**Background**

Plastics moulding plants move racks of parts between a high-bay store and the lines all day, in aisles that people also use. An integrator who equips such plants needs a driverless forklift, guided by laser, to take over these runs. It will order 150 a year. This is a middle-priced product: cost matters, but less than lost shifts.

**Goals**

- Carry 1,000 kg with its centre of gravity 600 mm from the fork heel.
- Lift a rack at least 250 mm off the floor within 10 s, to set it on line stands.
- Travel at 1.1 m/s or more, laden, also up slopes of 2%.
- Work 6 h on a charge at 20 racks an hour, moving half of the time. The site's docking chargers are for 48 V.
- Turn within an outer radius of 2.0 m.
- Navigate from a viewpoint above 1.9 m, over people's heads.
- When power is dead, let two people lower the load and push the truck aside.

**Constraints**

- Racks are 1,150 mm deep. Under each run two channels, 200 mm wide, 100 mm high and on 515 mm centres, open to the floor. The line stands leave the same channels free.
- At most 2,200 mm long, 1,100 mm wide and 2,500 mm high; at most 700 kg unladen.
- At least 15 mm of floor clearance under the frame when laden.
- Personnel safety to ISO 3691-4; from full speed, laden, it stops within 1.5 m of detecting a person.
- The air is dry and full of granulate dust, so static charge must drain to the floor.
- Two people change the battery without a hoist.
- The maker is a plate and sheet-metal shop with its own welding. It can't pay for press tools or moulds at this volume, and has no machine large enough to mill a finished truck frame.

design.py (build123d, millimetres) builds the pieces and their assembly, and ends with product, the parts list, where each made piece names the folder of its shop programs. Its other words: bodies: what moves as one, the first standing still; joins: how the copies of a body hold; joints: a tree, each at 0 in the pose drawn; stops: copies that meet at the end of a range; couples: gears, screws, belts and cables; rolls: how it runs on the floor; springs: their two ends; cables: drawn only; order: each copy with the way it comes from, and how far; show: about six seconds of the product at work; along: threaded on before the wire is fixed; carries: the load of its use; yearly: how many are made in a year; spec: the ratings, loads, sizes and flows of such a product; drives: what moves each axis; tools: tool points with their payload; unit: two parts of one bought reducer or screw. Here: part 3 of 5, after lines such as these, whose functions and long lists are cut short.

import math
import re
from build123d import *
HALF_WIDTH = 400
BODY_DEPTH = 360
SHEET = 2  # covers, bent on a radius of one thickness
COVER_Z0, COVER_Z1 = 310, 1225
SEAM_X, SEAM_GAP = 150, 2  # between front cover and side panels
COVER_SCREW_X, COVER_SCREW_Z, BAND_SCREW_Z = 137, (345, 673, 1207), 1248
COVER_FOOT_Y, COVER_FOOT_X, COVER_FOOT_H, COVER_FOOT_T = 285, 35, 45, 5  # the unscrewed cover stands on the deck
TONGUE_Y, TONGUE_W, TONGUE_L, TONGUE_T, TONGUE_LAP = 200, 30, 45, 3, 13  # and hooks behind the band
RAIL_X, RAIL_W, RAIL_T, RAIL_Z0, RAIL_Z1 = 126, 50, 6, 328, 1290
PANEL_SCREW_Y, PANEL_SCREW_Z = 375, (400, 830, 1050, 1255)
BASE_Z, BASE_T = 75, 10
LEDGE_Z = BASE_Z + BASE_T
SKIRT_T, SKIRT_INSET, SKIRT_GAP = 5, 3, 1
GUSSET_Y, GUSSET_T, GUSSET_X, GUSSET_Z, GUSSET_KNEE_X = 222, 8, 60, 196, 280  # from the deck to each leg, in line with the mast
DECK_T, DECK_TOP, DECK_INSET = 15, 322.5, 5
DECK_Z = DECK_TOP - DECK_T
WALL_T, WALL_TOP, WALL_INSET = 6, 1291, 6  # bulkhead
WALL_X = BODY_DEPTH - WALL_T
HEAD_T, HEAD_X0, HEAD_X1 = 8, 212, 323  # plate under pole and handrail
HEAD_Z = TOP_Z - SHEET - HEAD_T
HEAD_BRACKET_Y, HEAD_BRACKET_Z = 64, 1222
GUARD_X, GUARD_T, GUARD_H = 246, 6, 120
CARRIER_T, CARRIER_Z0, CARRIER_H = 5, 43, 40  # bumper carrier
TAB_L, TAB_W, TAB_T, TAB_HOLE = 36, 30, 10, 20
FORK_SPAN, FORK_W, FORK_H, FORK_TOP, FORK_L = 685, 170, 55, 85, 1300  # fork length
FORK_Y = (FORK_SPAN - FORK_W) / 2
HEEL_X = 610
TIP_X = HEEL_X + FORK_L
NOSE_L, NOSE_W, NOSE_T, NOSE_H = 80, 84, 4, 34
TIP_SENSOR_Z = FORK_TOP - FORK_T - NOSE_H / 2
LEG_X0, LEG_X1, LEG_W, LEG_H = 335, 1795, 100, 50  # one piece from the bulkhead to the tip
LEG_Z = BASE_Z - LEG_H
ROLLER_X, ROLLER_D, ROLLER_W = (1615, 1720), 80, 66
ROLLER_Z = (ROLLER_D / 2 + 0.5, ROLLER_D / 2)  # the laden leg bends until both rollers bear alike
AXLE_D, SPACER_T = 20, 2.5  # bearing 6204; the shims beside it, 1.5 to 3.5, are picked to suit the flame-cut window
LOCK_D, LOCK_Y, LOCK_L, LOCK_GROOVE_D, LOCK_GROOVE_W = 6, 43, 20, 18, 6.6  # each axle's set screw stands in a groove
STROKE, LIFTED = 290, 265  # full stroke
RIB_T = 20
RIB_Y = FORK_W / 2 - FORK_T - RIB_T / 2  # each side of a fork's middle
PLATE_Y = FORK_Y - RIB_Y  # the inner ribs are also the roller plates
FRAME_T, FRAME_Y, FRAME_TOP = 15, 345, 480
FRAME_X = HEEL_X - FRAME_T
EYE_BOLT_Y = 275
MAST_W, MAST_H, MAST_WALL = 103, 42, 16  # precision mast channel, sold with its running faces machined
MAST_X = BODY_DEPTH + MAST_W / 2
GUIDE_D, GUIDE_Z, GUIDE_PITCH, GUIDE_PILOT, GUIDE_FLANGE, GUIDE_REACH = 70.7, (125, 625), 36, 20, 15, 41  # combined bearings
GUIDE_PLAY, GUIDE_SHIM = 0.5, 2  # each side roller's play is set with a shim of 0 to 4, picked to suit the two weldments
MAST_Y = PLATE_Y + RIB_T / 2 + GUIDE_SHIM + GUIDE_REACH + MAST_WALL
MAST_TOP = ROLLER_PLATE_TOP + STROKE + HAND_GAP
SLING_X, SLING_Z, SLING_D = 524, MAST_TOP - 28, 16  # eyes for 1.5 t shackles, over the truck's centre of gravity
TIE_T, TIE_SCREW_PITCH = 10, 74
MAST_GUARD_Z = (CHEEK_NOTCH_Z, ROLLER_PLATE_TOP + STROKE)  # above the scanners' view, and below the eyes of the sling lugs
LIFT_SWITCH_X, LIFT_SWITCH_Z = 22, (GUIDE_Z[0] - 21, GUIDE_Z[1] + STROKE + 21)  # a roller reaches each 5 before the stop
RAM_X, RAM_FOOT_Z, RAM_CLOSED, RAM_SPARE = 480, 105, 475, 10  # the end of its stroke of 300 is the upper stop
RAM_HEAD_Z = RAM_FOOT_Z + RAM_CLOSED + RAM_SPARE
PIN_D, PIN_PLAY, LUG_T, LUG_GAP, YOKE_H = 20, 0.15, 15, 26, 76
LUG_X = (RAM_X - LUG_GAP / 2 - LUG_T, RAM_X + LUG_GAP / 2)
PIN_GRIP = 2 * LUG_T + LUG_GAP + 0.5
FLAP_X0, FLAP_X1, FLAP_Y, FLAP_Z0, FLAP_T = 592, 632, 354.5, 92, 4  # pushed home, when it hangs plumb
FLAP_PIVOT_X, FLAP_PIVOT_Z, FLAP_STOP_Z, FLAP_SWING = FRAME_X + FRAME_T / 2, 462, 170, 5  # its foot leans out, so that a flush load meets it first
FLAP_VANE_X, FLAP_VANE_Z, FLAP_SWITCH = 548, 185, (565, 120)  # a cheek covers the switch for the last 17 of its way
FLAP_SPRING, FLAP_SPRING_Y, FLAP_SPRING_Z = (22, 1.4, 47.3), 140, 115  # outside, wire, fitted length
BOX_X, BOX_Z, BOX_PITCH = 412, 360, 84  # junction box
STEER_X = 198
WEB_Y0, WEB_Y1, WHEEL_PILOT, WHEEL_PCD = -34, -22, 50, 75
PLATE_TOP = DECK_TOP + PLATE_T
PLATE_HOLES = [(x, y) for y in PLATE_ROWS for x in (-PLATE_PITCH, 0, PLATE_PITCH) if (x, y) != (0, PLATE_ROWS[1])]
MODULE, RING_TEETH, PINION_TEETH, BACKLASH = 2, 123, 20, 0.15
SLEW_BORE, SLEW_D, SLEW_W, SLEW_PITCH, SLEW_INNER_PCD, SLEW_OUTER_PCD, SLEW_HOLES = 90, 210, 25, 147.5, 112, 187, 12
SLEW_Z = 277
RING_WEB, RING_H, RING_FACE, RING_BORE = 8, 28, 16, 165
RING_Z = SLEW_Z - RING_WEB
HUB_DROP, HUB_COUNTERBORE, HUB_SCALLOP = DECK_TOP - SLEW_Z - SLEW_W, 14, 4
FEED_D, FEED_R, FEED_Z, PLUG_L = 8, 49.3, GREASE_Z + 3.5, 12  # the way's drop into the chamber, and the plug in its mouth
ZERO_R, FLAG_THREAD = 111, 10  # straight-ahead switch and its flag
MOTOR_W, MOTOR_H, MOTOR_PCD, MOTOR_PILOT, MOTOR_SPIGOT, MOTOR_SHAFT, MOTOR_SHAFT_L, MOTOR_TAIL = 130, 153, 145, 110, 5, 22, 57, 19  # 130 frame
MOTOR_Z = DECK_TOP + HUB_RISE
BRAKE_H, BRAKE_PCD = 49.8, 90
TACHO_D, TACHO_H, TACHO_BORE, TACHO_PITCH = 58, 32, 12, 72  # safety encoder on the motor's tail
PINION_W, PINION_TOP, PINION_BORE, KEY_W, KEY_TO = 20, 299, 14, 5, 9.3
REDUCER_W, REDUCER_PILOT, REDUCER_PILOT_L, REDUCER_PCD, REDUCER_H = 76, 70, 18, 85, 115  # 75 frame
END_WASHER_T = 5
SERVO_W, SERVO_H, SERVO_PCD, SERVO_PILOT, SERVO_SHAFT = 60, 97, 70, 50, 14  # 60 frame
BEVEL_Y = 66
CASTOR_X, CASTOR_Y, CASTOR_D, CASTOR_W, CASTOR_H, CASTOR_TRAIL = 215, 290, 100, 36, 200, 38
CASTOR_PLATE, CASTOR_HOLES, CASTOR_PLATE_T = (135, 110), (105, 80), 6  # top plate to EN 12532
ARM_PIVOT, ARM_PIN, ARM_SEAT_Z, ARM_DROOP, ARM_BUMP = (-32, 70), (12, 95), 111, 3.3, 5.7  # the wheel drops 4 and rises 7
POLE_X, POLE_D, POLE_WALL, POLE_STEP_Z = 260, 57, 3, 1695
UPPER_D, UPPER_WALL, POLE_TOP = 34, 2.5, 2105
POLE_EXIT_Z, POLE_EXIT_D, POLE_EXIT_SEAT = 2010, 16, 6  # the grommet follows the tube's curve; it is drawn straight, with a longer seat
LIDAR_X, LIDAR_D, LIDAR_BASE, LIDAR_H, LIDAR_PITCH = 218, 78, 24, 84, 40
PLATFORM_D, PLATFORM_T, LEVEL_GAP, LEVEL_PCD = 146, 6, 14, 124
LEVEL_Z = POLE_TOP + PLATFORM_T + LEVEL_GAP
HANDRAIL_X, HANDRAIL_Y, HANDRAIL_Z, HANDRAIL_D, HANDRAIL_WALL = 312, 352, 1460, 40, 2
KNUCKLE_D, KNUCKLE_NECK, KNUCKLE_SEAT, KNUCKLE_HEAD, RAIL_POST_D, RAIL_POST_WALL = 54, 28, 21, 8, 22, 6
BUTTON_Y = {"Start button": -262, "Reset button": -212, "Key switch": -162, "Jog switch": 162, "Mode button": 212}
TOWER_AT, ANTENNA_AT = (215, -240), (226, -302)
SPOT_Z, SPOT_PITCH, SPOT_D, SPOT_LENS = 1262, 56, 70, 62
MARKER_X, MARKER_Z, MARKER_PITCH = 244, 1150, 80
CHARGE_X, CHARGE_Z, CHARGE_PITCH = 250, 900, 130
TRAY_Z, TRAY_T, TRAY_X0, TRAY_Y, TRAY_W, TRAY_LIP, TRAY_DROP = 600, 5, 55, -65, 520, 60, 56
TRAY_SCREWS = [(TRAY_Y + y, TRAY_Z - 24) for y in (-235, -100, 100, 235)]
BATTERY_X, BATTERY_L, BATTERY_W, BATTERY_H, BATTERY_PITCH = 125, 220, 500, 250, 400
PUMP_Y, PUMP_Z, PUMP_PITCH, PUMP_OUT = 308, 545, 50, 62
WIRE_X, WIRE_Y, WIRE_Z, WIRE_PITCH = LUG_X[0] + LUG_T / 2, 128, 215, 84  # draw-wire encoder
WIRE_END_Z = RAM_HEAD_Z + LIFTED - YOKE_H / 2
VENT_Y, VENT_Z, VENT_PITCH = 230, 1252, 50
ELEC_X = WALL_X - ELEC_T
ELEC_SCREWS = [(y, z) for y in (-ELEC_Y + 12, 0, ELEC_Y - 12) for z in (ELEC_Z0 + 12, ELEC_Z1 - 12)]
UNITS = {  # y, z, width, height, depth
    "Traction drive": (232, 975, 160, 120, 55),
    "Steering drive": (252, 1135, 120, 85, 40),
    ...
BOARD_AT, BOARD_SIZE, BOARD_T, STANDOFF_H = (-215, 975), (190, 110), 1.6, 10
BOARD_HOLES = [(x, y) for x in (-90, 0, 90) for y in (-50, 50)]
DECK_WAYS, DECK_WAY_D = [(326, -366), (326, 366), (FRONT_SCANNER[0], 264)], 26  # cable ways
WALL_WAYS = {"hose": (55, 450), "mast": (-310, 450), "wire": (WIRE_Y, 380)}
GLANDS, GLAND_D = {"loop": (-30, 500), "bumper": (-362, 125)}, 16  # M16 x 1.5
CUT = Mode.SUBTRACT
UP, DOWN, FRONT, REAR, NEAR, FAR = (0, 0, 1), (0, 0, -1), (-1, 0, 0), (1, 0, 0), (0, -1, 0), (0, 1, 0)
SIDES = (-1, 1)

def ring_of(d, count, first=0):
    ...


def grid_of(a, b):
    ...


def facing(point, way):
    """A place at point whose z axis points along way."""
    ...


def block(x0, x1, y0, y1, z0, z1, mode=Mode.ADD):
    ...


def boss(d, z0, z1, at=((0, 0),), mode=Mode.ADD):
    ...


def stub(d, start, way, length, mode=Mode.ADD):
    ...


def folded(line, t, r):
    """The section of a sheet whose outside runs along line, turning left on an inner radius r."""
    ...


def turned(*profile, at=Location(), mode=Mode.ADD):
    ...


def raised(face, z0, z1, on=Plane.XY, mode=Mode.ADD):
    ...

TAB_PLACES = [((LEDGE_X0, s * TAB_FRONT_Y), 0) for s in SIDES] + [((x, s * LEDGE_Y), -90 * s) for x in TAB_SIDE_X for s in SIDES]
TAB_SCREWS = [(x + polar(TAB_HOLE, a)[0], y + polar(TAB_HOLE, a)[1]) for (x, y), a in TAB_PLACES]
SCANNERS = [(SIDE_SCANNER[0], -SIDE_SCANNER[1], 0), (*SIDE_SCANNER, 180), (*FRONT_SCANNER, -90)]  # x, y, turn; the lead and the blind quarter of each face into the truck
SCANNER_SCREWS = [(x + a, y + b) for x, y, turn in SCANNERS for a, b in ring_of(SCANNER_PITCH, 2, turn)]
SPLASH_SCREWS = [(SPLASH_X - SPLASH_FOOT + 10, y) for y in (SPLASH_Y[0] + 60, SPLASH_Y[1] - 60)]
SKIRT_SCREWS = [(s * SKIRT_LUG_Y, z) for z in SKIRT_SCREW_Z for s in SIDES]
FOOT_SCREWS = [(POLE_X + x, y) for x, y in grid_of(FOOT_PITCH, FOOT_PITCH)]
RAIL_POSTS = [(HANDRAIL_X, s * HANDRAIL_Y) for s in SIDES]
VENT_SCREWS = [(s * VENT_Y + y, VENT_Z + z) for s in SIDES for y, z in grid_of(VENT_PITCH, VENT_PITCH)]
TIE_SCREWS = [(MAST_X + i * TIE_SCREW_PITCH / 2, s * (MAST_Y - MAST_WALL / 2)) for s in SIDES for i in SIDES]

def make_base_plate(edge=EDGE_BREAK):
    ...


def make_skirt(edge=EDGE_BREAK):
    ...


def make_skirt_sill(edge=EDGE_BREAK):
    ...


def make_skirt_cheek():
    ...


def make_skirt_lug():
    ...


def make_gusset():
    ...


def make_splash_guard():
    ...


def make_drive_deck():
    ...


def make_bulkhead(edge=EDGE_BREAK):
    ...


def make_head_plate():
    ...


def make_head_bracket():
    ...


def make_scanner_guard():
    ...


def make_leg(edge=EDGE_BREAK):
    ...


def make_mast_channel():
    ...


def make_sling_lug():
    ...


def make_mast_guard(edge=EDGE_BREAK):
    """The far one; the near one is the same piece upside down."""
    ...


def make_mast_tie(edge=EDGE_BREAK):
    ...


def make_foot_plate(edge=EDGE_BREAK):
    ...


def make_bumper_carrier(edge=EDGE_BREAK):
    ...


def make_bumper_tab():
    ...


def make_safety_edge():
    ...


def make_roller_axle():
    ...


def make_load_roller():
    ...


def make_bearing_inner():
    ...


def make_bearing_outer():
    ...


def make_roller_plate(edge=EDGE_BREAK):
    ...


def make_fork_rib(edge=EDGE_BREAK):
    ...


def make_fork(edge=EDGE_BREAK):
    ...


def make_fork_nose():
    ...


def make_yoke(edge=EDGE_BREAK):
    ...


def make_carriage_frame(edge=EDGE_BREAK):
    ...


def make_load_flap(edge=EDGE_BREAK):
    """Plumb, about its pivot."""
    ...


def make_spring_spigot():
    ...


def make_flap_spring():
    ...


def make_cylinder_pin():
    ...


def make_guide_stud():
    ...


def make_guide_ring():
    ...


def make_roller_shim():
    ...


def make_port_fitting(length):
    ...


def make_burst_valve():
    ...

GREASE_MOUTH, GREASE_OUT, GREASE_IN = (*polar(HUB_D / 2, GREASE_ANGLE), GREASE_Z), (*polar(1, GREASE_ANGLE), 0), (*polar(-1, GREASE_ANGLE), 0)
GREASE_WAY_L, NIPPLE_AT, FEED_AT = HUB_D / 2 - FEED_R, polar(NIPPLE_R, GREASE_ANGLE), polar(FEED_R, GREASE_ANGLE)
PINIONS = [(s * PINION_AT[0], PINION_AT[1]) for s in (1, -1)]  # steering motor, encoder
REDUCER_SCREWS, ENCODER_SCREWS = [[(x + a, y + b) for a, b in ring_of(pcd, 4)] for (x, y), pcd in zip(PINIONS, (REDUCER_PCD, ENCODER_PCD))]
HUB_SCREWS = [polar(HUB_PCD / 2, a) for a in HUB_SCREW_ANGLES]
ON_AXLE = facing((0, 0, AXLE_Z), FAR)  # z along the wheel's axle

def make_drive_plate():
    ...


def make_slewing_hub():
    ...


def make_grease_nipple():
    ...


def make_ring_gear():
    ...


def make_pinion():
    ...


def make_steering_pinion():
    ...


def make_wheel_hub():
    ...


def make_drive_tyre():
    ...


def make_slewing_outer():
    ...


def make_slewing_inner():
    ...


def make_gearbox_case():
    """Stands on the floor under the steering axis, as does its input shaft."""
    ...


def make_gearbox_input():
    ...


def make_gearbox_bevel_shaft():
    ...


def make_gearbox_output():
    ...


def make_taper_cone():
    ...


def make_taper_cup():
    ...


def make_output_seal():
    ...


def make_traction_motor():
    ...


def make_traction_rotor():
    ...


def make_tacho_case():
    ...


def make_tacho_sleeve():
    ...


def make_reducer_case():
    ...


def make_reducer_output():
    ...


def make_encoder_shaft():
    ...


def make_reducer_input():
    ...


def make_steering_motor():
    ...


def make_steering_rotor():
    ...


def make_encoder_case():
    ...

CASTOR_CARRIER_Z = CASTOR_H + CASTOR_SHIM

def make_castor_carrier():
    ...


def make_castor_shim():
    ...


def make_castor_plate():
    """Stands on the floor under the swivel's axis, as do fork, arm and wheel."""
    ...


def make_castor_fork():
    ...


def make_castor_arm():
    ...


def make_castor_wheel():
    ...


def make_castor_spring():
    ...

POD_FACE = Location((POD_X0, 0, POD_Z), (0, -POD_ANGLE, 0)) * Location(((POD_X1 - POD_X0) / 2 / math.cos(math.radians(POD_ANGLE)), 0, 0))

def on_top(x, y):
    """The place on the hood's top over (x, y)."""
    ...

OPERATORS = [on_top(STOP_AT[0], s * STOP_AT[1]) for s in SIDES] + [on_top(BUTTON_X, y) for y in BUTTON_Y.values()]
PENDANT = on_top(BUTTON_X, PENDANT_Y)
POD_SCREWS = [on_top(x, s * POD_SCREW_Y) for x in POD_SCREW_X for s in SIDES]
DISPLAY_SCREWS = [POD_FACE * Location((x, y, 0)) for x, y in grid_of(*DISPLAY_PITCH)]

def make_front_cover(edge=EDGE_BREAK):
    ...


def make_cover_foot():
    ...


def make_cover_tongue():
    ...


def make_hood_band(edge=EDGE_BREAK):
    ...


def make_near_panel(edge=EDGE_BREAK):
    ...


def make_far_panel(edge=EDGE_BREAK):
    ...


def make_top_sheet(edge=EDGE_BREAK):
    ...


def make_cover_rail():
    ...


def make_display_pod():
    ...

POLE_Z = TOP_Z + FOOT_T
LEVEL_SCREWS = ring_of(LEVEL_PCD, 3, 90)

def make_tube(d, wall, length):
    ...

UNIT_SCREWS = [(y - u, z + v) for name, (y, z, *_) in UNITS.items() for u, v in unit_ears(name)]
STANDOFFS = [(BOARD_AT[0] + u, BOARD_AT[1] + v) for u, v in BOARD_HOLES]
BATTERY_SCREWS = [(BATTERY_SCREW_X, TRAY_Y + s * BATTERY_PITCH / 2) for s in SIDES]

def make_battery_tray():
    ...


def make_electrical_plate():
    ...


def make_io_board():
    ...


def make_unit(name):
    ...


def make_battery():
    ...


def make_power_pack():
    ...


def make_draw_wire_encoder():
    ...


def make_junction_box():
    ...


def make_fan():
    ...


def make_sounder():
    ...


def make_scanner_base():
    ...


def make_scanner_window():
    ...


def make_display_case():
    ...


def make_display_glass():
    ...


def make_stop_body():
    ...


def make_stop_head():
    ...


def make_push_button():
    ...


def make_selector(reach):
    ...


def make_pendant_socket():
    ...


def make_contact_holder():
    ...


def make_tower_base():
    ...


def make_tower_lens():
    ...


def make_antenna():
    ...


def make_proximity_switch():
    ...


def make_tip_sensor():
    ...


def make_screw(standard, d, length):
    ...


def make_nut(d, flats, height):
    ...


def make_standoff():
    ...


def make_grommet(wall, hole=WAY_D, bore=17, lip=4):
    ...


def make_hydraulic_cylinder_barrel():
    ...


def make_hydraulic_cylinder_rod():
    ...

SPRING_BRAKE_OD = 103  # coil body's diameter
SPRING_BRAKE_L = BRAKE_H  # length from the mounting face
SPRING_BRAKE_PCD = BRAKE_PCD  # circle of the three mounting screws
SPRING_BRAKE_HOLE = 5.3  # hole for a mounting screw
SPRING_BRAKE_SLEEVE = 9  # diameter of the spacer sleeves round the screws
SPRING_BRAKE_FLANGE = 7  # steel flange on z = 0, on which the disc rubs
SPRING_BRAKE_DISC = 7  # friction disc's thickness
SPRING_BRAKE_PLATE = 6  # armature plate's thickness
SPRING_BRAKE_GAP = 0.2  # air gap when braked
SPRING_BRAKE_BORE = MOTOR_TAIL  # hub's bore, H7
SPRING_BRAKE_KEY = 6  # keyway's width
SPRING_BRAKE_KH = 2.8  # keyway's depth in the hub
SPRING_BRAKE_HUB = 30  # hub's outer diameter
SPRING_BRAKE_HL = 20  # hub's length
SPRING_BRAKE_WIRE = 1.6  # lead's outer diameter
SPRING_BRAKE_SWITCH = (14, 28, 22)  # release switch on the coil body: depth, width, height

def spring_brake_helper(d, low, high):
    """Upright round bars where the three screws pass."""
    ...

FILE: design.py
def make_spring_brake_body():
    low = SPRING_BRAKE_FLANGE + SPRING_BRAKE_DISC + SPRING_BRAKE_PLATE + SPRING_BRAKE_GAP
    with BuildPart() as body:
        with Locations((0, 0, (low + SPRING_BRAKE_L) / 2)):
            Cylinder(SPRING_BRAKE_OD / 2, SPRING_BRAKE_L - low)
        chamfer(body.edges().group_by(Axis.Z)[-1], 0.01 * SPRING_BRAKE_OD)
        with Locations((0, 0, SPRING_BRAKE_L)):
            Cylinder(SPRING_BRAKE_PCD * 0.36, 1.6, mode=Mode.SUBTRACT)  # shallow recess on the back
        add(spring_brake_helper(SPRING_BRAKE_SLEEVE, 0, low + 1))
        if SPRING_BRAKE_FLANGE:
            with Locations((0, 0, SPRING_BRAKE_FLANGE / 2)):
                Cylinder(SPRING_BRAKE_OD / 2, SPRING_BRAKE_FLANGE)
        with Locations((0, 0, SPRING_BRAKE_L / 2)):
            Cylinder(SPRING_BRAKE_HUB / 2 + 0.5, SPRING_BRAKE_L, mode=Mode.SUBTRACT)
        add(spring_brake_helper(SPRING_BRAKE_HOLE, 0, SPRING_BRAKE_L), mode=Mode.SUBTRACT)
        with Locations((0, -SPRING_BRAKE_OD / 2, low + 0.3 * (SPRING_BRAKE_L - low))):
            Box(2 * SPRING_BRAKE_WIRE + 1, 6, SPRING_BRAKE_WIRE + 1, mode=Mode.SUBTRACT)  # where the leads come out
        rim, arm = SPRING_BRAKE_OD / 2 + 4.5, SPRING_BRAKE_L - 10  # hand release: a stirrup on two pins, and its handle
        raised(folded([(8, rim), (-rim, rim), (-rim, -rim), (8, -rim)], 3, 40), arm - 6, arm + 6)
        for s in SIDES:
            stub(8, (0, s * rim, arm), (0, -s, 0), 8)
        turned((0, 0), (8, 0), (8, 50), (16, 50), (16, 75, 3), (0, 75), at=facing((1 - rim, 0, arm), FRONT))
        boss(4, SPRING_BRAKE_L - 10, SPRING_BRAKE_L, [(s * TACHO_PITCH / 2, 0) for s in SIDES], CUT)
    return body.part


def make_spring_brake_plate():
    low = SPRING_BRAKE_FLANGE + SPRING_BRAKE_DISC
    with BuildPart() as plate:
        with Locations((0, 0, low + SPRING_BRAKE_PLATE / 2)):
            Cylinder(SPRING_BRAKE_OD / 2 - 0.5, SPRING_BRAKE_PLATE)
            Cylinder(SPRING_BRAKE_HUB / 2 + 0.5, SPRING_BRAKE_PLATE, mode=Mode.SUBTRACT)
        add(spring_brake_helper(SPRING_BRAKE_SLEEVE + 0.4, low, low + SPRING_BRAKE_PLATE), mode=Mode.SUBTRACT)  # it slides on the sleeves
    return plate.part


def make_spring_brake_rotor():
    with BuildPart() as rotor:
        with Locations((0, 0, SPRING_BRAKE_FLANGE + SPRING_BRAKE_DISC / 2)):
            Cylinder((SPRING_BRAKE_PCD - SPRING_BRAKE_SLEEVE) / 2 - 1, SPRING_BRAKE_DISC)
        with Locations((0, 0, SPRING_BRAKE_FLANGE + SPRING_BRAKE_HL / 2)):
            Cylinder(SPRING_BRAKE_HUB / 2, SPRING_BRAKE_HL)
            Cylinder(SPRING_BRAKE_BORE / 2, SPRING_BRAKE_HL, mode=Mode.SUBTRACT)
            Box(SPRING_BRAKE_KEY, SPRING_BRAKE_BORE / 2 + SPRING_BRAKE_KH, SPRING_BRAKE_HL, align=(Align.CENTER, Align.MIN, Align.CENTER), mode=Mode.SUBTRACT)
    return rotor.part


def make_spring_brake_switch():
    (depth, width, height), rim = SPRING_BRAKE_SWITCH, SPRING_BRAKE_OD / 2
    armature = SPRING_BRAKE_FLANGE + SPRING_BRAKE_DISC
    low = armature + SPRING_BRAKE_PLATE + SPRING_BRAKE_GAP
    with BuildPart() as switch:
        block(rim - 3, rim + depth, -width / 2, width / 2, low, low + height)
        block(rim - 3, rim + 4, -3, 3, armature + 1, low)  # its finger feels the armature, whether coil or lever has lifted it
        boss(SPRING_BRAKE_OD, low, low + height, mode=CUT)
        boss(SPRING_BRAKE_OD - 1, armature, low, mode=CUT)
    return switch.part


def make_spring_brake_leads():
    low = SPRING_BRAKE_FLANGE + SPRING_BRAKE_DISC + SPRING_BRAKE_PLATE + SPRING_BRAKE_GAP
    with BuildPart() as leads:  # the first 15 mm of about 300
        with Locations(*[Location((x, -SPRING_BRAKE_OD / 2 - 6, low + 0.3 * (SPRING_BRAKE_L - low)), (90, 0, 0)) for x in (-0.55 * SPRING_BRAKE_WIRE, 0.55 * SPRING_BRAKE_WIRE)]):
            Cylinder(SPRING_BRAKE_WIRE / 2, 17.5)
    return leads.part


EXTERNAL_CIRCLIP_T = 1.2  # ring thickness
EXTERNAL_CIRCLIP_LUG = 4  # height of the lugs, across the ring
EXTERNAL_CIRCLIP_B = 2.6  # ring's width opposite the gap
EXTERNAL_CIRCLIP_HOLE = 2  # plier holes
EXTERNAL_CIRCLIP_WIDE = 4  # width of a lug, along the ring
EXTERNAL_CIRCLIP_GROOVE = 19  # groove diameter
EXTERNAL_CIRCLIP_GAP = 3.6  # gap between the lugs, fitted


def make_external_circlip_ring():
    inner = EXTERNAL_CIRCLIP_GROOVE / 2  # it sits on the groove's floor
    across = EXTERNAL_CIRCLIP_GAP / 2 + EXTERNAL_CIRCLIP_WIDE / 2  # from the middle to a plier hole
    with BuildPart() as ring:
        with BuildSketch() as flat:
            with Locations((0, 0.2 * EXTERNAL_CIRCLIP_B)):
                Circle(inner + 0.8 * EXTERNAL_CIRCLIP_B)  # off centre: the ring thins towards its lugs
            with Locations((-across, -0.6 * inner), (across, -0.6 * inner)):
                Rectangle(EXTERNAL_CIRCLIP_WIDE, inner + EXTERNAL_CIRCLIP_LUG, align=(Align.CENTER, Align.MAX))
            Circle(inner + EXTERNAL_CIRCLIP_LUG, mode=Mode.INTERSECT)
            Circle(inner, mode=Mode.SUBTRACT)
            Rectangle(EXTERNAL_CIRCLIP_GAP, inner + 2 * EXTERNAL_CIRCLIP_LUG, align=(Align.CENTER, Align.MAX), mode=Mode.SUBTRACT)
            fillet(flat.vertices(), 0.15 * EXTERNAL_CIRCLIP_B)
            down = math.sqrt((inner + EXTERNAL_CIRCLIP_LUG - EXTERNAL_CIRCLIP_HOLE) ** 2 - across**2)
            with Locations((-across, -down), (across, -down)):
                Circle(EXTERNAL_CIRCLIP_HOLE / 2, mode=Mode.SUBTRACT)  # for the pliers
        extrude(amount=EXTERNAL_CIRCLIP_T)
    return ring.part


EYE_BOLT_D = 8  # thread, major diameter
EYE_BOLT_PITCH = 1.25  # thread pitch
EYE_BOLT_L = 13  # thread length below the collar
EYE_BOLT_COLLAR = 20  # collar diameter
EYE_BOLT_E = 6  # collar height
EYE_BOLT_OUTER = 36  # ring, outer diameter
EYE_BOLT_INNER = 20  # ring, inner diameter
EYE_BOLT_H = 36  # from the seat to the ring's top


def make_eye_bolt_bolt():
    wire = (EYE_BOLT_OUTER - EYE_BOLT_INNER) / 2
    middle = EYE_BOLT_H - EYE_BOLT_OUTER / 2
    with BuildPart() as bolt:
        Cylinder(EYE_BOLT_D / 2, EYE_BOLT_L, align=(Align.CENTER, Align.CENTER, Align.MAX))
        chamfer(bolt.faces().sort_by(Axis.Z)[0].edges(), EYE_BOLT_PITCH * 0.6)
        # the collar rises as a cone into the ring
        Cylinder(EYE_BOLT_COLLAR / 2, 0.45 * EYE_BOLT_E, align=(Align.CENTER, Align.CENTER, Align.MIN))
        with Locations((0, 0, 0.45 * EYE_BOLT_E)):
            Cone(0.49 * EYE_BOLT_COLLAR, 0.28 * wire, 0.55 * EYE_BOLT_E, align=(Align.CENTER, Align.CENTER, Align.MIN))
        with Locations(Location((0, 0, middle), (90, 0, 0))):
            Torus(EYE_BOLT_OUTER / 2 - wire / 2, wire / 2)
    return bolt.part


CABLE_GLAND_D = GLAND_D  # entry thread, major diameter
CABLE_GLAND_TL = 8  # length of the entry thread, from the hexagon
CABLE_GLAND_RING = 1  # sealing ring under the hexagon, squeezed
CABLE_GLAND_S = 19  # spanner size of body and dome nut
CABLE_GLAND_H = 23  # height above the panel, tightened
CABLE_GLAND_HEX = 5.5  # top of the body's hexagon above the panel
CABLE_GLAND_NECK = 16.1  # neck inside the dome nut
CABLE_GLAND_SEAL = 13.2  # outside of the seal
CABLE_GLAND_CMAX = 10  # thickest cable


def cable_gland_helper(s, z, h):
    with BuildPart() as hexagon:
        with Locations((0, 0, z)):
            Cylinder(0.578 * s, h, align=(Align.CENTER, Align.CENTER, Align.MIN))
        chamfer(hexagon.faces().sort_by(Axis.Z)[-1].edges(), 0.05 * s)
        with BuildSketch(Plane.XY.offset(z)):
            RegularPolygon(s / 2, 6, major_radius=False)
        extrude(amount=h, mode=Mode.INTERSECT)
    return hexagon.part


def make_cable_gland_body():
    r, top, end = CABLE_GLAND_D / 2, 0.66 * CABLE_GLAND_H, CABLE_GLAND_RING - CABLE_GLAND_TL
    with BuildPart() as body:
        add(cable_gland_helper(CABLE_GLAND_S, CABLE_GLAND_RING, CABLE_GLAND_HEX - CABLE_GLAND_RING))
        with BuildSketch(Plane.XZ):  # entry thread below, neck for the dome nut above
            Polygon((0, end), (r - 0.7, end), (r, end + 0.7), (r, CABLE_GLAND_RING + 0.5), (CABLE_GLAND_NECK / 2, CABLE_GLAND_RING + 0.5), (CABLE_GLAND_NECK / 2, top), (0, top), align=None)
        revolve(axis=Axis.Z)
        with BuildSketch(Plane.XZ):  # cable bore, and the pocket of the seal
            Polygon((0, -CABLE_GLAND_TL - 1), (CABLE_GLAND_CMAX / 2 + 0.4, -CABLE_GLAND_TL - 1), (CABLE_GLAND_CMAX / 2 + 0.4, CABLE_GLAND_HEX), (CABLE_GLAND_SEAL / 2, CABLE_GLAND_HEX), (CABLE_GLAND_SEAL / 2, top + 1), (0, top + 1), align=None)
        revolve(axis=Axis.Z, mode=Mode.SUBTRACT)
    return body.part


def make_cable_gland_seal():
    with BuildPart() as seal:
        with BuildSketch(Plane.XZ):
            Polygon((CABLE_GLAND_CMAX / 2, CABLE_GLAND_HEX), (CABLE_GLAND_SEAL / 2 - 0.05, CABLE_GLAND_HEX), (CABLE_GLAND_SEAL / 2 - 0.05, 0.7 * CABLE_GLAND_H), (CABLE_GLAND_CMAX / 2 + 0.6, 0.93 * CABLE_GLAND_H), (CABLE_GLAND_CMAX / 2, 0.93 * CABLE_GLAND_H), align=None)
        revolve(axis=Axis.Z)
        with BuildSketch():  # the sealing ring under the hexagon
            Circle(CABLE_GLAND_S / 2)
            Circle(CABLE_GLAND_D / 2 + 0.1, mode=Mode.SUBTRACT)
        extrude(amount=CABLE_GLAND_RING)
    return seal.part


def make_cable_gland_dome_nut():
    low, mouth = CABLE_GLAND_HEX + 1, CABLE_GLAND_CMAX / 2 + 0.7
    with BuildPart() as nut:
        add(cable_gland_helper(CABLE_GLAND_S, low, 0.64 * CABLE_GLAND_H - low))
        with BuildSketch(Plane.XZ):  # the rounded dome
            with BuildLine():
                Polyline((0, low), (0.48 * CABLE_GLAND_S, low), (0.48 * CABLE_GLAND_S, 0.7 * CABLE_GLAND_H))
                RadiusArc((0.48 * CABLE_GLAND_S, 0.7 * CABLE_GLAND_H), (mouth + 0.5, CABLE_GLAND_H), -0.42 * CABLE_GLAND_S)
                Polyline((mouth + 0.5, CABLE_GLAND_H), (0, CABLE_GLAND_H), (0, low))
            make_face()
        revolve(axis=Axis.Z)
        with BuildSketch(Plane.XZ):  # thread, then the cone that squeezes the seal
            Polygon((0, low - 1), (CABLE_GLAND_NECK / 2 + 0.05, low - 1), (CABLE_GLAND_NECK / 2 + 0.05, 0.67 * CABLE_GLAND_H), (CABLE_GLAND_SEAL / 2, 0.7 * CABLE_GLAND_H + 0.1), (mouth, 0.93 * CABLE_GLAND_H), (mouth, CABLE_GLAND_H + 1), (0, CABLE_GLAND_H + 1), align=None)
        revolve(axis=Axis.Z, mode=Mode.SUBTRACT)
    return nut.part


SHOULDER_SCREW_D = 8  # shoulder diameter, h8
SHOULDER_SCREW_L = 10  # shoulder length, +0.25 / 0
SHOULDER_SCREW_M = 6  # thread, major diameter
SHOULDER_SCREW_PITCH = 1  # thread pitch

SHOULDER_SCREW_B = 11  # thread length below the shoulder, neck included
SHOULDER_SCREW_NECK = 4.58  # neck diameter between thread and shoulder
SHOULDER_SCREW_NECKW = 2.6  # neck length, without thread
SHOULDER_SCREW_RELIEF = 2  # grinding relief under the head, where the shoulder doesn't guide
SHOULDER_SCREW_HEAD = 13  # head diameter
SHOULDER_SCREW_K = 5.5  # head height
SHOULDER_SCREW_HEX = 4  # hexagon socket, across flats
SHOULDER_SCREW_SOCKET = 3.3  # socket depth


def make_shoulder_screw_screw():
    down = (Align.CENTER, Align.CENTER, Align.MAX)
    with BuildPart() as screw:
        with Locations((0, 0, SHOULDER_SCREW_L + SHOULDER_SCREW_K)):
            Cylinder(SHOULDER_SCREW_HEAD / 2, SHOULDER_SCREW_K, align=down)
        chamfer(screw.edges().group_by(Axis.Z)[-1], 0.04 * SHOULDER_SCREW_HEAD)
        with BuildSketch(Plane.XY.offset(SHOULDER_SCREW_L + SHOULDER_SCREW_K)):
            RegularPolygon(SHOULDER_SCREW_HEX / 2, 6, major_radius=False)
        extrude(amount=-SHOULDER_SCREW_SOCKET, mode=Mode.SUBTRACT)
        with Locations((0, 0, SHOULDER_SCREW_L)):
            Cylinder(0.47 * SHOULDER_SCREW_D, SHOULDER_SCREW_RELIEF, align=down)
        with Locations((0, 0, SHOULDER_SCREW_L - SHOULDER_SCREW_RELIEF)):
            Cylinder(SHOULDER_SCREW_D / 2, SHOULDER_SCREW_L - SHOULDER_SCREW_RELIEF, align=down)  # the ground shoulder
        chamfer(screw.edges().group_by(Axis.Z)[0], 0.03 * SHOULDER_SCREW_D)
        Cylinder(SHOULDER_SCREW_NECK / 2, SHOULDER_SCREW_NECKW, align=down)
        with Locations((0, 0, -SHOULDER_SCREW_NECKW)):
            Cylinder(SHOULDER_SCREW_M / 2, SHOULDER_SCREW_B - SHOULDER_SCREW_NECKW, align=down)  # the thread, at its major diameter
        chamfer(screw.edges().group_by(Axis.Z)[0], 0.6 * SHOULDER_SCREW_PITCH)
    return screw.part


# ================================================================ places
def across(x):
    """For a plate drawn in y and z, with its front face at x."""
    return Plane.YZ.offset(x).location


def along(y, t):
    """For a plate of thickness t drawn in x and z, with its middle at y."""
    return Plane.XZ.offset(-y - t / 2).location


def at_height(points, z, way=UP, origin=Location()):
    return [origin * facing((x, y, z), way) for x, y in points]


def on_wall(points, x, way=FRONT):
    return [facing((x, y, z), way) for y, z in points]


def meshed(x, y):
    """A pinion's place, turned so that a gap meets the ring's tooth."""
    angle = math.degrees(math.atan2(y, x))
    return AXIS * Location((x, y, 0), (0, 0, angle * (1 + RING_TEETH / PINION_TEETH) + 180 + 180 / PINION_TEETH))


def lift(z):
    return Location((0, 0, z))


FLIP = Location((0, 0, 0), (180, 0, 0))
QUARTER = Location((0, 0, 0), (0, 0, -90))
RAISED = lift(LIFTED)
AXIS = Location((STEER_X, 0, 0))
AXLE = AXIS * ON_AXLE
ON_MOTOR = AXIS * lift(MOTOR_Z + MOTOR_H)
TACHO = ON_MOTOR * lift(BRAKE_H)
MESHED = [meshed(*p) for p in PINIONS]
REDUCER, ENCODER = [AXIS * Location((*p, PLATE_TOP)) for p in PINIONS]
ROLLERS = [facing((x, s * FORK_Y, z), FAR) for s in SIDES for x, z in zip(ROLLER_X, ROLLER_Z)]
BEARINGS = [p * turn * lift(ROLLER_W / 2 - 14) for p in ROLLERS for turn in (Location(), FLIP)]
GUIDES = [RAISED * facing((MAST_X, s * (PLATE_Y + RIB_T / 2 + GUIDE_SHIM), z), (0, s, 0)) for s in SIDES for z in GUIDE_Z]
CASTORS = [Location((CASTOR_X, s * CASTOR_Y, 0)) for s in SIDES]
PINS = [facing((LUG_X[1] + LUG_T, 0, z), FRONT) for z in (RAM_FOOT_Z, RAM_HEAD_Z + LIFTED)]
RAM = Location((RAM_X, 0, RAM_FOOT_Z))
UPRIGHT = Plane((0, 0, 0), x_dir=UP, z_dir=FAR).location
FLAP = RAISED * Location((FLAP_PIVOT_X, 0, FLAP_PIVOT_Z), (0, -FLAP_SWING, 0))
SEATS = [RAISED * facing((HEEL_X, s * FLAP_SPRING_Y, FLAP_SPRING_Z), REAR) for s in SIDES]
SPIGOTS = [FLAP * facing((FLAP_X1 - FLAP_T - FLAP_PIVOT_X, s * FLAP_SPRING_Y, FLAP_SPRING_Z - FLAP_PIVOT_Z), FRONT) for s in SIDES]
SPRING_WAY = SPIGOTS[0].position - SEATS[0].position
FLAP_SPRINGS = [Plane(p.position, x_dir=FAR, z_dir=SPRING_WAY).offset(FLAP_SPRING[0] / 2 * SPRING_WAY.Z / SPRING_WAY.X).location for p in SEATS]
TIPS = [RAISED * facing((TIP_X - 6, s * FORK_Y, TIP_SENSOR_Z), REAR) for s in SIDES]
SWITCHES = [AXIS * Location((0, ZERO_R, RING_Z + RING_H + 6.5)),  # straight ahead
            *[facing((MAST_X + LIFT_SWITCH_X, MAST_WALL + 1.5 - MAST_Y, z), NEAR) for z in LIFT_SWITCH_Z],  # forks down, forks up
            RAISED * facing((FLAP_SWITCH[0], FLAP_T + 1.5 - FLAP_Y, FLAP_SWITCH[1]), FAR)]  # load in place
SWITCH_GRIP = [PLATE_TOP - RING_Z - RING_H - 6.5, MAST_WALL + 1.5, MAST_WALL + 1.5, FLAP_Y - FLAP_T - 1.5 - FORK_Y - RIB_Y + RIB_T / 2]
BOX = RAISED * facing((BOX_X, RIB_T / 2 - PLATE_Y, BOX_Z), FAR)
LIDAR = Location((LIDAR_X, 0, LEVEL_Z + PLATFORM_T))
SPOT = facing((0, 0, SPOT_Z), FRONT)
MARKERS = [facing((MARKER_X, s * HALF_WIDTH, MARKER_Z), (0, s, 0)) for s in SIDES]
CHARGER = facing((CHARGE_X, HALF_WIDTH, CHARGE_Z), FAR)
UNIT = {name: facing((ELEC_X, y, z), FRONT) for name, (y, z, *_) in UNITS.items()}
BOARD = facing((ELEC_X - STANDOFF_H, *BOARD_AT), FRONT)
BUTTON = dict(zip(BUTTON_Y, OPERATORS[2:]))
GLAND_PLACES = on_wall(GLANDS.values(), BODY_DEPTH, REAR)
SCANNER_PLACES = [Location((x, y, LEDGE_Z), (0, 0, turn)) for x, y, turn in SCANNERS]


def behind(place, pitch):
    """The two screws that hold a fitting from inside the hood."""
    return [place * Location((0, s * pitch / 2, -SHEET)) * FLIP for s in SIDES]


# Screws named thread lock are bought with a patch; all other screws into metal get liquid thread lock.
SCREWS = {  # standard, thread, length, places
    "Axle lock screw": ("ISO4026", LOCK_D, LOCK_L, [Location(p.position + Vector(0, LOCK_Y, LOCK_GROOVE_D / 2 + LOCK_L - 0.02)) for p in ROLLERS]),
    "Bumper screw": ("ISO7380", 8, 20, at_height(TAB_SCREWS, LEDGE_Z)),
    "Scanner screw": ("ISO4762", 4, 16, at_height(SCANNER_SCREWS, BASE_Z, DOWN)),
    "Skirt screw": ("ISO7380", 6, 16, on_wall(SKIRT_SCREWS, SKIRT_INSET)),
    "Splash guard screw": ("ISO7380", 5, 10, at_height(SPLASH_SCREWS, LEDGE_Z + SHEET)),
    "Castor screw, thread lock": ("ISO4762", 10, 20, [p for c in CASTORS for p in at_height(grid_of(*CASTOR_HOLES), CASTOR_H - CASTOR_PLATE_T, DOWN, c)]),
    "Wheel screw": ("ISO4762", 10, 25, at_height(ring_of(WHEEL_PCD, 6), WEB_Y0, DOWN, AXLE)),
    "Ring gear screw": ("ISO4762", 8, 35, at_height(ring_of(SLEW_OUTER_PCD, SLEW_HOLES), SLEW_Z + SLEW_W - 8.6, UP, AXIS)),
    "Zero flag screw": ("ISO4762", 5, 8, at_height([(0, ZERO_R)], RING_Z + RING_H, UP, AXIS)),
    "Slewing ring screw": ("ISO4762", 8, 30, at_height(ring_of(SLEW_INNER_PCD, SLEW_HOLES), MOTOR_Z - HUB_COUNTERBORE, UP, AXIS)),
    "Grease way plug": ("ISO4026", 8, PLUG_L, [AXIS * lift(DECK_TOP) * facing(GREASE_MOUTH, GREASE_OUT) * lift(-0.5)]),
    "Hub screw": ("ISO4762", 8, 30, at_height(HUB_SCREWS, PLATE_TOP, UP, AXIS)),
    "Motor screw": ("ISO4762", 8, 30, at_height(ring_of(MOTOR_PCD, 4, 45), MOTOR_Z + 12, UP, AXIS)),
    "Brake screw": ("ISO4762", 5, 60, at_height(ring_of(BRAKE_PCD, 3, 90), MOTOR_Z + MOTOR_H + BRAKE_H, UP, AXIS)),
    "Traction encoder screw": ("ISO4762", 4, 8, at_height([(s * TACHO_PITCH / 2, 0) for s in SIDES], 1, UP, TACHO)),
    "Reducer screw": ("ISO4762", 6, 20, at_height(REDUCER_SCREWS, PLATE_TOP + 8, UP, AXIS)),
    "Steering encoder screw": ("ISO4762", 5, 20, at_height(ENCODER_SCREWS, PLATE_TOP + 8, UP, AXIS)),
    "Servo screw": ("ISO4762", 5, 16, at_height(ring_of(SERVO_PCD, 4, 45), REDUCER_H + 8, UP, REDUCER)),
    "Steering pinion screw, thread lock": ("ISO4762", 8, 25, at_height(PINIONS[:1], PINION_TOP - PINION_W - END_WASHER_T, DOWN, AXIS)),
    "Pinion screw, thread lock": ("ISO4762", 5, 12, at_height(PINIONS[1:], PINION_TOP - PINION_W - 1.2, DOWN, AXIS)),
    "Drive plate screw": ("ISO4762", 12, 30, at_height(PLATE_HOLES, PLATE_TOP, UP, AXIS)),
    "Guide screw": ("ISO4762", 10, 35, [p for g in GUIDES for p in at_height(grid_of(GUIDE_PITCH, GUIDE_PITCH), -RIB_T - GUIDE_SHIM, DOWN, g)]),
    "Spring seat screw": ("ISO4762", 10, 12, SEATS),
    "Wire anchor screw": ("ISO4762", 5, 8, at_height([(WIRE_X, WIRE_Y)], WIRE_END_Z, DOWN)),
    "Junction box screw": ("ISO4762", 5, 12, at_height([(0, s * BOX_PITCH / 2) for s in SIDES], 3, UP, BOX)),
    "Mast tie screw": ("ISO4762", 8, 25, at_height(TIE_SCREWS, MAST_TOP + TIE_T)),
    "Height encoder screw, thread lock": ("ISO4762", 5, 8, on_wall([(WIRE_Y + s * WIRE_PITCH / 2, WIRE_Z) for s in SIDES], BODY_DEPTH + 3, REAR)),
    "Power pack screw, thread lock": ("ISO4762", 8, 20, on_wall([(PUMP_Y + s * PUMP_PITCH / 2, PUMP_Z) for s in SIDES], BODY_DEPTH, REAR)),
    "Tray screw, thread lock": ("ISO4762", 5, 10, on_wall(TRAY_SCREWS, WALL_X - TRAY_T)),
    "Battery screw, thread lock": ("ISO4762", 5, 8, at_height(BATTERY_SCREWS, TRAY_Z + 3)),
    "Unit screw": ("ISO4762", 4, 8, on_wall(UNIT_SCREWS, ELEC_X - 3)),
    "Board screw": ("ISO4762", 3, 6, at_height(BOARD_HOLES, BOARD_T, UP, BOARD)),
    "Electrical plate screw": ("ISO4762", 6, 12, on_wall(ELEC_SCREWS, ELEC_X)),
    "Sounder screw": ("ISO4762", 4, 8, on_wall(VENT_SCREWS[:4], WALL_X - 3)),
    "Fan screw": ("ISO4762", 4, 30, on_wall(VENT_SCREWS[4:], WALL_X - 25)),
    "Hood screw, thread lock": ("ISO7380", 6, 8, on_wall([(s * PANEL_SCREW_Y, z) for s in SIDES for z in PANEL_SCREW_Z], BODY_DEPTH + SHEET, REAR)),
    "Pod screw": ("TAPPING", 3.5, 13, [p * lift(-SHEET) * FLIP for p in POD_SCREWS]),
    "Display screw": ("TAPPING", 3.5, 13, [p * lift(3) for p in DISPLAY_SCREWS]),
    "Spot lamp screw": ("ISO7380", 5, 8, behind(SPOT * QUARTER, SPOT_PITCH)),
    "Side lamp screw": ("ISO7380", 4, 10, [p for m in MARKERS for p in behind(m, MARKER_PITCH)]),
    "Charging plate screw": ("ISO7380", 6, 12, behind(CHARGER, CHARGE_PITCH)),
    "Pole screw": ("ISO4762", 8, 20, at_height(FOOT_SCREWS, POLE_Z)),
    "Handrail screw": ("ISO4762", 8, 150, at_height(RAIL_POSTS, HANDRAIL_Z + KNUCKLE_HEAD)),
    "Levelling screw": ("ISO7380", 5, 30, at_height([(LIDAR_X + x, y) for x, y in LEVEL_SCREWS], POLE_TOP, DOWN)),
    "Lidar screw": ("ISO4762", 4, 12, at_height(grid_of(LIDAR_PITCH, LIDAR_PITCH), -PLATFORM_T, DOWN, LIDAR)),
    "Cover screw": ("ISO7380", 6, 8, [facing((COVER_SCREW_X, s * HALF_WIDTH, z), (0, s, 0)) for s in SIDES for z in COVER_SCREW_Z]),
    "Band screw": ("ISO7380", 6, 8, [facing((COVER_SCREW_X, s * HALF_WIDTH, BAND_SCREW_Z), (0, s, 0)) for s in SIDES]),
}


def copies(piece, places):
    return [place * piece for place in places]


def screws(name):
    return copies(make_screw(*SCREWS[name][:3]), SCREWS[name][3])


if __name__ == "__main__":
    assembly = Compound(children=[
        lift(BASE_Z) * make_base_plate(),  # Base plate-1
        *copies(make_skirt_cheek(), [along(s * (HALF_WIDTH - SKIRT_INSET - SKIRT_T / 2), SKIRT_T) for s in SIDES]),  # Skirt cheek
        *copies(make_skirt_lug(), on_wall(SKIRT_SCREWS, SKIRT_INSET + SKIRT_T, REAR)),  # Skirt lug
        *copies(make_gusset(), [along(s * GUSSET_Y, GUSSET_T) for s in SIDES]),  # Gusset
        lift(LEDGE_Z) * make_skirt(),  # Skirt-1
        lift(LEDGE_Z) * make_skirt_sill(),  # Skirt sill-1
        *screws("Skirt screw"),  # Skirt screw
        lift(LEDGE_Z) * make_splash_guard(),  # Splash guard-1
        *screws("Splash guard screw"),  # Splash guard screw
        lift(DECK_Z) * make_drive_deck(),  # Drive deck-1
        across(WALL_X) * make_bulkhead(),  # Bulkhead-1
        *copies(make_leg(), [Location((LEG_X0, s * FORK_Y, LEG_Z)) for s in SIDES]),  # Leg
        *copies(make_foot_plate(), [across(x) for x in LUG_X]),  # Foot plate
        *copies(make_mast_channel(), [Location((MAST_X, s * MAST_Y, BASE_Z), (0, 0, 90 + 90 * s)) for s in SIDES]),  # Mast channel
        *copies(make_sling_lug(), [Location((SLING_X, 0, SLING_Z)) * along(s * (MAST_Y - MAST_H / 2), LUG_T) for s in SIDES]),  # Sling lug
        *copies(make_mast_guard(), [lift(MAST_GUARD_Z[1]) * FLIP, lift(MAST_GUARD_Z[0])]),  # Mast guard
        *copies(make_head_bracket(), [along(s * HEAD_BRACKET_Y, HEAD_T) for s in SIDES]),  # Head bracket
        lift(HEAD_Z) * make_head_plate(),  # Head plate-1
        *copies(make_scanner_guard(), [facing((GUARD_X - s * GUARD_T / 2, s * (HALF_WIDTH - SKIRT_INSET), LEDGE_Z), (s, 0, 0)) for s in SIDES]),  # Scanner guard
        lift(MAST_TOP) * make_mast_tie(),  # Mast tie-1
        *screws("Mast tie screw"),  # Mast tie screw
        lift(CARRIER_Z0) * make_bumper_carrier(),  # Bumper carrier-1
        *copies(make_bumper_tab(), [Location((*p, BASE_Z - TAB_T), (0, 0, turn)) for p, turn in TAB_PLACES]),  # Bumper tab
        lift(CARRIER_Z0 + CARRIER_H / 2) * make_safety_edge(),  # Bumper safety edge-1
        *screws("Bumper screw"),  # Bumper screw
        *copies(make_scanner_base(), SCANNER_PLACES),  # Obstacle scanner
        *copies(make_scanner_window(), SCANNER_PLACES),  # Obstacle scanner window
        *screws("Scanner screw"),  # Scanner screw

        *copies(make_load_roller(), ROLLERS),  # Load roller
        *copies(make_bearing_outer(), BEARINGS),  # Roller bearing outer ring
        *copies(make_bearing_inner(), BEARINGS),  # Roller bearing inner ring
        *copies(make_tube(28, 3.95, SPACER_T), [p * lift(14) for p in BEARINGS]),  # Roller spacer
        *copies(make_roller_axle(), ROLLERS),  # Roller axle
        *screws("Axle lock screw"),  # Axle lock screw

        *copies(make_castor_carrier(), [c * Location((0, 0, CASTOR_CARRIER_Z), (0, 0, 90 - 90 * s)) for c, s in zip(CASTORS, SIDES)]),  # Castor carrier
        *copies(make_castor_shim(), [c * lift(CASTOR_H) for c in CASTORS]),  # Castor shim
        *copies(make_castor_plate(), CASTORS),  # Castor plate
        *copies(make_castor_fork(), CASTORS),  # Castor fork
        *copies(make_castor_arm(), CASTORS),  # Castor arm
        *copies(make_castor_spring(), [c * Location((CASTOR_TRAIL, 0, ARM_SEAT_Z)) for c in CASTORS]),  # Castor spring
        *copies(make_castor_wheel(), CASTORS),  # Castor wheel
        *screws("Castor screw, thread lock"),  # Castor screw, thread lock

        AXIS * make_gearbox_case(),  # Gearbox case-1
        AXIS * make_gearbox_input(),  # Gearbox input pinion-1
        AXIS * Location((0, BEVEL_Y, 0)) * make_gearbox_bevel_shaft(),  # Gearbox bevel shaft-1
        AXLE * make_gearbox_output(),  # Gearbox output shaft-1
        *copies(make_taper_cone(), [AXLE, AXLE * lift(48) * FLIP]),  # Gearbox bearing cone
        *copies(make_taper_cup(), [AXLE, AXLE * lift(48) * FLIP]),  # Gearbox bearing cup
        AXLE * lift(-7) * make_output_seal(),  # Gearbox lip seal-1
        AXLE * make_wheel_hub(),  # Wheel hub-1
        AXLE * make_drive_tyre(),  # Drive tyre-1
        *screws("Wheel screw"),  # Wheel screw
        AXIS * lift(RING_Z) * make_ring_gear(),  # Ring gear-1
        AXIS * lift(SLEW_Z) * make_slewing_outer(),  # Slewing bearing outer ring-1
        AXIS * lift(SLEW_Z) * make_slewing_inner(),  # Slewing bearing inner ring-1
        *screws("Ring gear screw"),  # Ring gear screw
        *screws("Zero flag screw"),  # Zero flag screw
        AXIS * lift(DECK_TOP) * make_slewing_hub(),  # Slewing hub-1
        *screws("Grease way plug"),  # Grease way plug
        AXIS * Location((*NIPPLE_AT, MOTOR_Z)) * make_grease_nipple(),  # Grease nipple-1
        *screws("Slewing ring screw"),  # Slewing ring screw
        AXIS * lift(DECK_TOP) * make_drive_plate(),  # Drive plate-1
        *screws("Hub screw"),  # Hub screw
        AXIS * lift(MOTOR_Z) * make_traction_motor(),  # Traction motor-1
        AXIS * lift(MOTOR_Z) * make_traction_rotor(),  # Traction motor rotor-1
        *screws("Motor screw"),  # Motor screw
        ON_MOTOR * make_spring_brake_body(),  # Brake-1
        ON_MOTOR * make_spring_brake_plate(),  # Brake armature-1
        ON_MOTOR * QUARTER * make_spring_brake_rotor(),  # Brake disc-1
        ON_MOTOR * make_spring_brake_leads(),  # Brake leads-1
        ON_MOTOR * make_spring_brake_switch(),  # Brake release switch-1
        *screws("Brake screw"),  # Brake screw
        TACHO * make_tacho_case(),  # Traction encoder-1
        TACHO * make_tacho_sleeve(),  # Traction encoder sleeve-1
        *screws("Traction encoder screw"),  # Traction encoder screw
        REDUCER * make_reducer_case(),  # Steering reducer-1
        MESHED[0] * lift(PLATE_TOP) * make_reducer_output(),  # Steering reducer output-1
        REDUCER * make_reducer_input(),  # Steering reducer input-1
        REDUCER * lift(REDUCER_H) * make_steering_motor(),  # Steering motor-1
        REDUCER * lift(REDUCER_H) * make_steering_rotor(),  # Steering motor rotor-1
        *screws("Servo screw"),  # Servo screw
        ENCODER * make_encoder_case(),  # Steering encoder-1
        MESHED[1] * lift(PLATE_TOP) * make_encoder_shaft(),  # Steering encoder shaft-1
        *screws("Reducer screw"),  # Reducer screw
        *screws("Steering encoder screw"),  # Steering encoder screw
        MESHED[0] * lift(PINION_TOP - PINION_W) * make_steering_pinion(),  # Steering pinion-1
        MESHED[0] * lift(PINION_TOP - PINION_W - END_WASHER_T) * make_tube(30, 10.8, END_WASHER_T),  # Steering pinion washer-1
        *screws("Steering pinion screw, thread lock"),  # Steering pinion screw, thread lock
        MESHED[1] * lift(PINION_TOP - PINION_W) * make_pinion(),  # Pinion-1
        MESHED[1] * lift(PINION_TOP - PINION_W - 1.2) * make_tube(20, 7.35, 1.2),  # Pinion washer-1
        *screws("Pinion screw, thread lock"),  # Pinion screw, thread lock
        *screws("Drive plate screw"),  # Drive plate screw
        *copies(make_proximity_switch(), SWITCHES),  # Proximity switch
        *copies(make_nut(8, 13, 4), [p * lift(grip) for p, grip in zip(SWITCHES, SWITCH_GRIP)]),  # Switch nut

        *copies(make_roller_plate(), [RAISED * along(s * PLATE_Y, RIB_T) for s in SIDES]),  # Roller plate
        *copies(make_fork_rib(), [RAISED * along(s * (FORK_Y + RIB_Y), RIB_T) for s in SIDES]),  # Fork rib
        *copies(make_fork(), [RAISED * Location((FRAME_X, s * FORK_Y, FORK_TOP)) for s in SIDES]),  # Fork
        *copies(make_fork_nose(), [RAISED * Location((TIP_X, s * FORK_Y, TIP_SENSOR_Z)) for s in SIDES]),  # Fork nose
        *copies(make_yoke(), [RAISED * lift(RAM_HEAD_Z) * across(x) for x in LUG_X]),  # Yoke
        RAISED * across(FRAME_X) * make_carriage_frame(),  # Carriage frame-1
        *copies(make_roller_shim(), [p * lift(-GUIDE_SHIM) for p in GUIDES]),  # Roller shim
        *copies(make_guide_stud(), GUIDES),  # Mast roller stud
        *copies(make_guide_ring(), GUIDES),  # Mast roller
        *screws("Guide screw"),  # Guide screw
        *copies(make_eye_bolt_bolt(), [RAISED * Location((FLAP_PIVOT_X, s * EYE_BOLT_Y, FRAME_TOP)) * QUARTER for s in SIDES]),  # Eye bolt
        FLAP * make_load_flap(),  # Load flap-1
        *copies(make_spring_spigot(), SPIGOTS),  # Spring spigot
        *copies(make_shoulder_screw_screw(), [RAISED * facing((FLAP_PIVOT_X, s * FRAME_Y, z), (0, s, 0)) for z in (FLAP_PIVOT_Z, FLAP_STOP_Z) for s in SIDES]),  # Flap shoulder screw
        *copies(make_flap_spring(), FLAP_SPRINGS),  # Flap spring
        *screws("Spring seat screw"),  # Spring seat screw
        *screws("Wire anchor screw"),  # Wire anchor screw
        *copies(make_tip_sensor(), TIPS),  # Fork tip sensor
        *copies(make_nut(18, 24, 4), [p * lift(-NOSE_T) * FLIP for p in TIPS]),  # Tip sensor nut
        BOX * make_junction_box(),  # Junction box-1
        *screws("Junction box screw"),  # Junction box screw

        RAM * UPRIGHT * make_hydraulic_cylinder_barrel(),  # Lift cylinder barrel-1
        RAM * lift(RAM_SPARE + LIFTED) * UPRIGHT * make_hydraulic_cylinder_rod(),  # Lift cylinder rod-1
        RAM * facing((0, 35, 46), FAR) * make_burst_valve(),  # Hose burst valve-1
        RAM * facing((0, 35, RAM_CLOSED - 101), FAR) * make_port_fitting(14),  # Cylinder breather-1
        *copies(make_cylinder_pin(), PINS),  # Cylinder pin
        *copies(make_external_circlip_ring(), [p * lift(PIN_GRIP + 0.05) for p in PINS]),  # Pin circlip
        Location((WALL_X, PUMP_Y, PUMP_Z)) * make_power_pack(),  # Hydraulic power pack-1
        facing((WALL_X - PUMP_OUT, PUMP_Y - 50, PUMP_Z), NEAR) * make_port_fitting(24),  # Hose fitting-1
        *screws("Power pack screw, thread lock"),  # Power pack screw, thread lock
        facing((BODY_DEPTH, WIRE_Y, WIRE_Z), REAR) * make_draw_wire_encoder(),  # Height encoder-1
        *screws("Height encoder screw, thread lock"),  # Height encoder screw, thread lock
        *copies(make_grommet(WALL_T), on_wall(WALL_WAYS.values(), BODY_DEPTH, REAR)),  # Grommet
        *copies(make_grommet(DECK_T, DECK_WAY_D, 18), at_height(DECK_WAYS, DECK_TOP)),  # Deck grommet
        facing((POLE_X, 0, HEAD_Z), DOWN) * make_grommet(HEAD_T, lip=1.5),  # Head grommet-1
        facing((POLE_X - UPPER_D / 2, 0, POLE_EXIT_Z), FRONT) * make_grommet(POLE_EXIT_SEAT, POLE_EXIT_D, 12, 1.5),  # Pole grommet-1
        *copies(make_cable_gland_body(), GLAND_PLACES),  # Cable gland
        *copies(make_cable_gland_seal(), GLAND_PLACES),  # Cable gland seal
        *copies(make_cable_gland_dome_nut(), GLAND_PLACES),  # Cable gland dome nut

        Location((0, TRAY_Y, TRAY_Z)) * make_battery_tray(),  # Battery tray-1
        *screws("Tray screw, thread lock"),  # Tray screw, thread lock
        Location((BATTERY_X, TRAY_Y, TRAY_Z)) * make_battery(),  # Battery-1
        *screws("Battery screw, thread lock"),  # Battery screw, thread lock
        across(ELEC_X) * make_electrical_plate(),  # Electrical plate-1
        UNIT["Traction drive"] * make_unit("Traction drive"),  # Traction drive-1
        UNIT["Steering drive"] * make_unit("Steering drive"),  # Steering drive-1
        UNIT["Converter"] * make_unit("Converter"),  # Converter-1
        UNIT["Pump contactor"] * make_unit("Pump contactor"),  # Pump contactor-1
        UNIT["Main contactor"] * make_unit("Main contactor"),  # Main contactor-1
        UNIT["Main fuse"] * make_unit("Main fuse"),  # Main fuse-1
        UNIT["Charge fuse"] * make_unit("Charge fuse"),  # Charge fuse-1
        UNIT["Precharge relay"] * make_unit("Precharge relay"),  # Precharge relay-1
        UNIT["Branch fuses"] * make_unit("Branch fuses"),  # Branch fuses-1
        UNIT["Terminal block"] * make_unit("Terminal block"),  # Terminal block-1
        UNIT["Safety controller"] * make_unit("Safety controller"),  # Safety controller-1
        UNIT["Navigation computer"] * make_unit("Navigation computer"),  # Navigation computer-1
        *screws("Unit screw"),  # Unit screw
        *copies(make_standoff(), on_wall(STANDOFFS, ELEC_X)),  # Board standoff
        BOARD * make_io_board(),  # IO board-1
        *screws("Board screw"),  # Board screw
        *screws("Electrical plate screw"),  # Electrical plate screw
        facing((WALL_X, -VENT_Y, VENT_Z), FRONT) * make_sounder(),  # Sounder-1
        *screws("Sounder screw"),  # Sounder screw
        facing((WALL_X, VENT_Y, VENT_Z), FRONT) * make_fan(),  # Fan-1
        *screws("Fan screw"),  # Fan screw

        Location() * make_near_panel(),  # Near side panel-1
        Location() * make_far_panel(),  # Far side panel-1
        Location() * make_hood_band(),  # Hood band-1
        Location() * make_top_sheet(),  # Hood top-1
        *copies(make_cover_rail(), [along(s * (HALF_WIDTH - SHEET - RAIL_T / 2), RAIL_T) for s in SIDES]),  # Cover rail

        *screws("Hood screw, thread lock"),  # Hood screw, thread lock
        Location() * make_front_cover(),  # Front cover-1
        *copies(make_cover_foot(), [lift(DECK_TOP) * along(s * COVER_FOOT_Y, COVER_FOOT_T) for s in SIDES]),  # Cover foot
        *copies(make_cover_tongue(), on_wall([(s * TONGUE_Y, COVER_Z1 + SEAM_GAP + TONGUE_LAP) for s in SIDES], SHEET, REAR)),  # Cover tongue
        *screws("Cover screw"),  # Cover screw
        *screws("Band screw"),  # Band screw
        Location() * make_display_pod(),  # Display pod-1
        *screws("Pod screw"),  # Pod screw
        POD_FACE * make_display_case(),  # Display-1
        POD_FACE * make_display_glass(),  # Display glass-1
        *screws("Display screw"),  # Display screw
        *copies(make_stop_body(), OPERATORS[:2]),  # Emergency stop button
        *copies(make_stop_head(), OPERATORS[:2]),  # Emergency stop head
        BUTTON["Start button"] * make_push_button(),  # Start button-1
        BUTTON["Reset button"] * make_push_button(),  # Reset button-1
        BUTTON["Key switch"] * make_selector(42),  # Key switch-1
        BUTTON["Jog switch"] * make_selector(28),  # Jog switch-1
        BUTTON["Mode button"] * make_push_button(),  # Mode button-1
        *copies(make_contact_holder(), [p * lift(-SHEET) for p in OPERATORS]),  # Contact block
        PENDANT * make_pendant_socket(),  # Pendant socket-1
        PENDANT * lift(-SHEET) * FLIP * make_nut(22, 27, 5),  # Pendant socket nut-1
        on_top(*TOWER_AT) * make_tower_base(),  # Signal tower-1
        on_top(*TOWER_AT) * make_tower_lens(),  # Signal tower lens-1
        on_top(*TOWER_AT) * lift(-SHEET) * FLIP * make_nut(22, 30, 8),  # Tower nut-1
        on_top(*ANTENNA_AT) * make_antenna(),  # Antenna-1
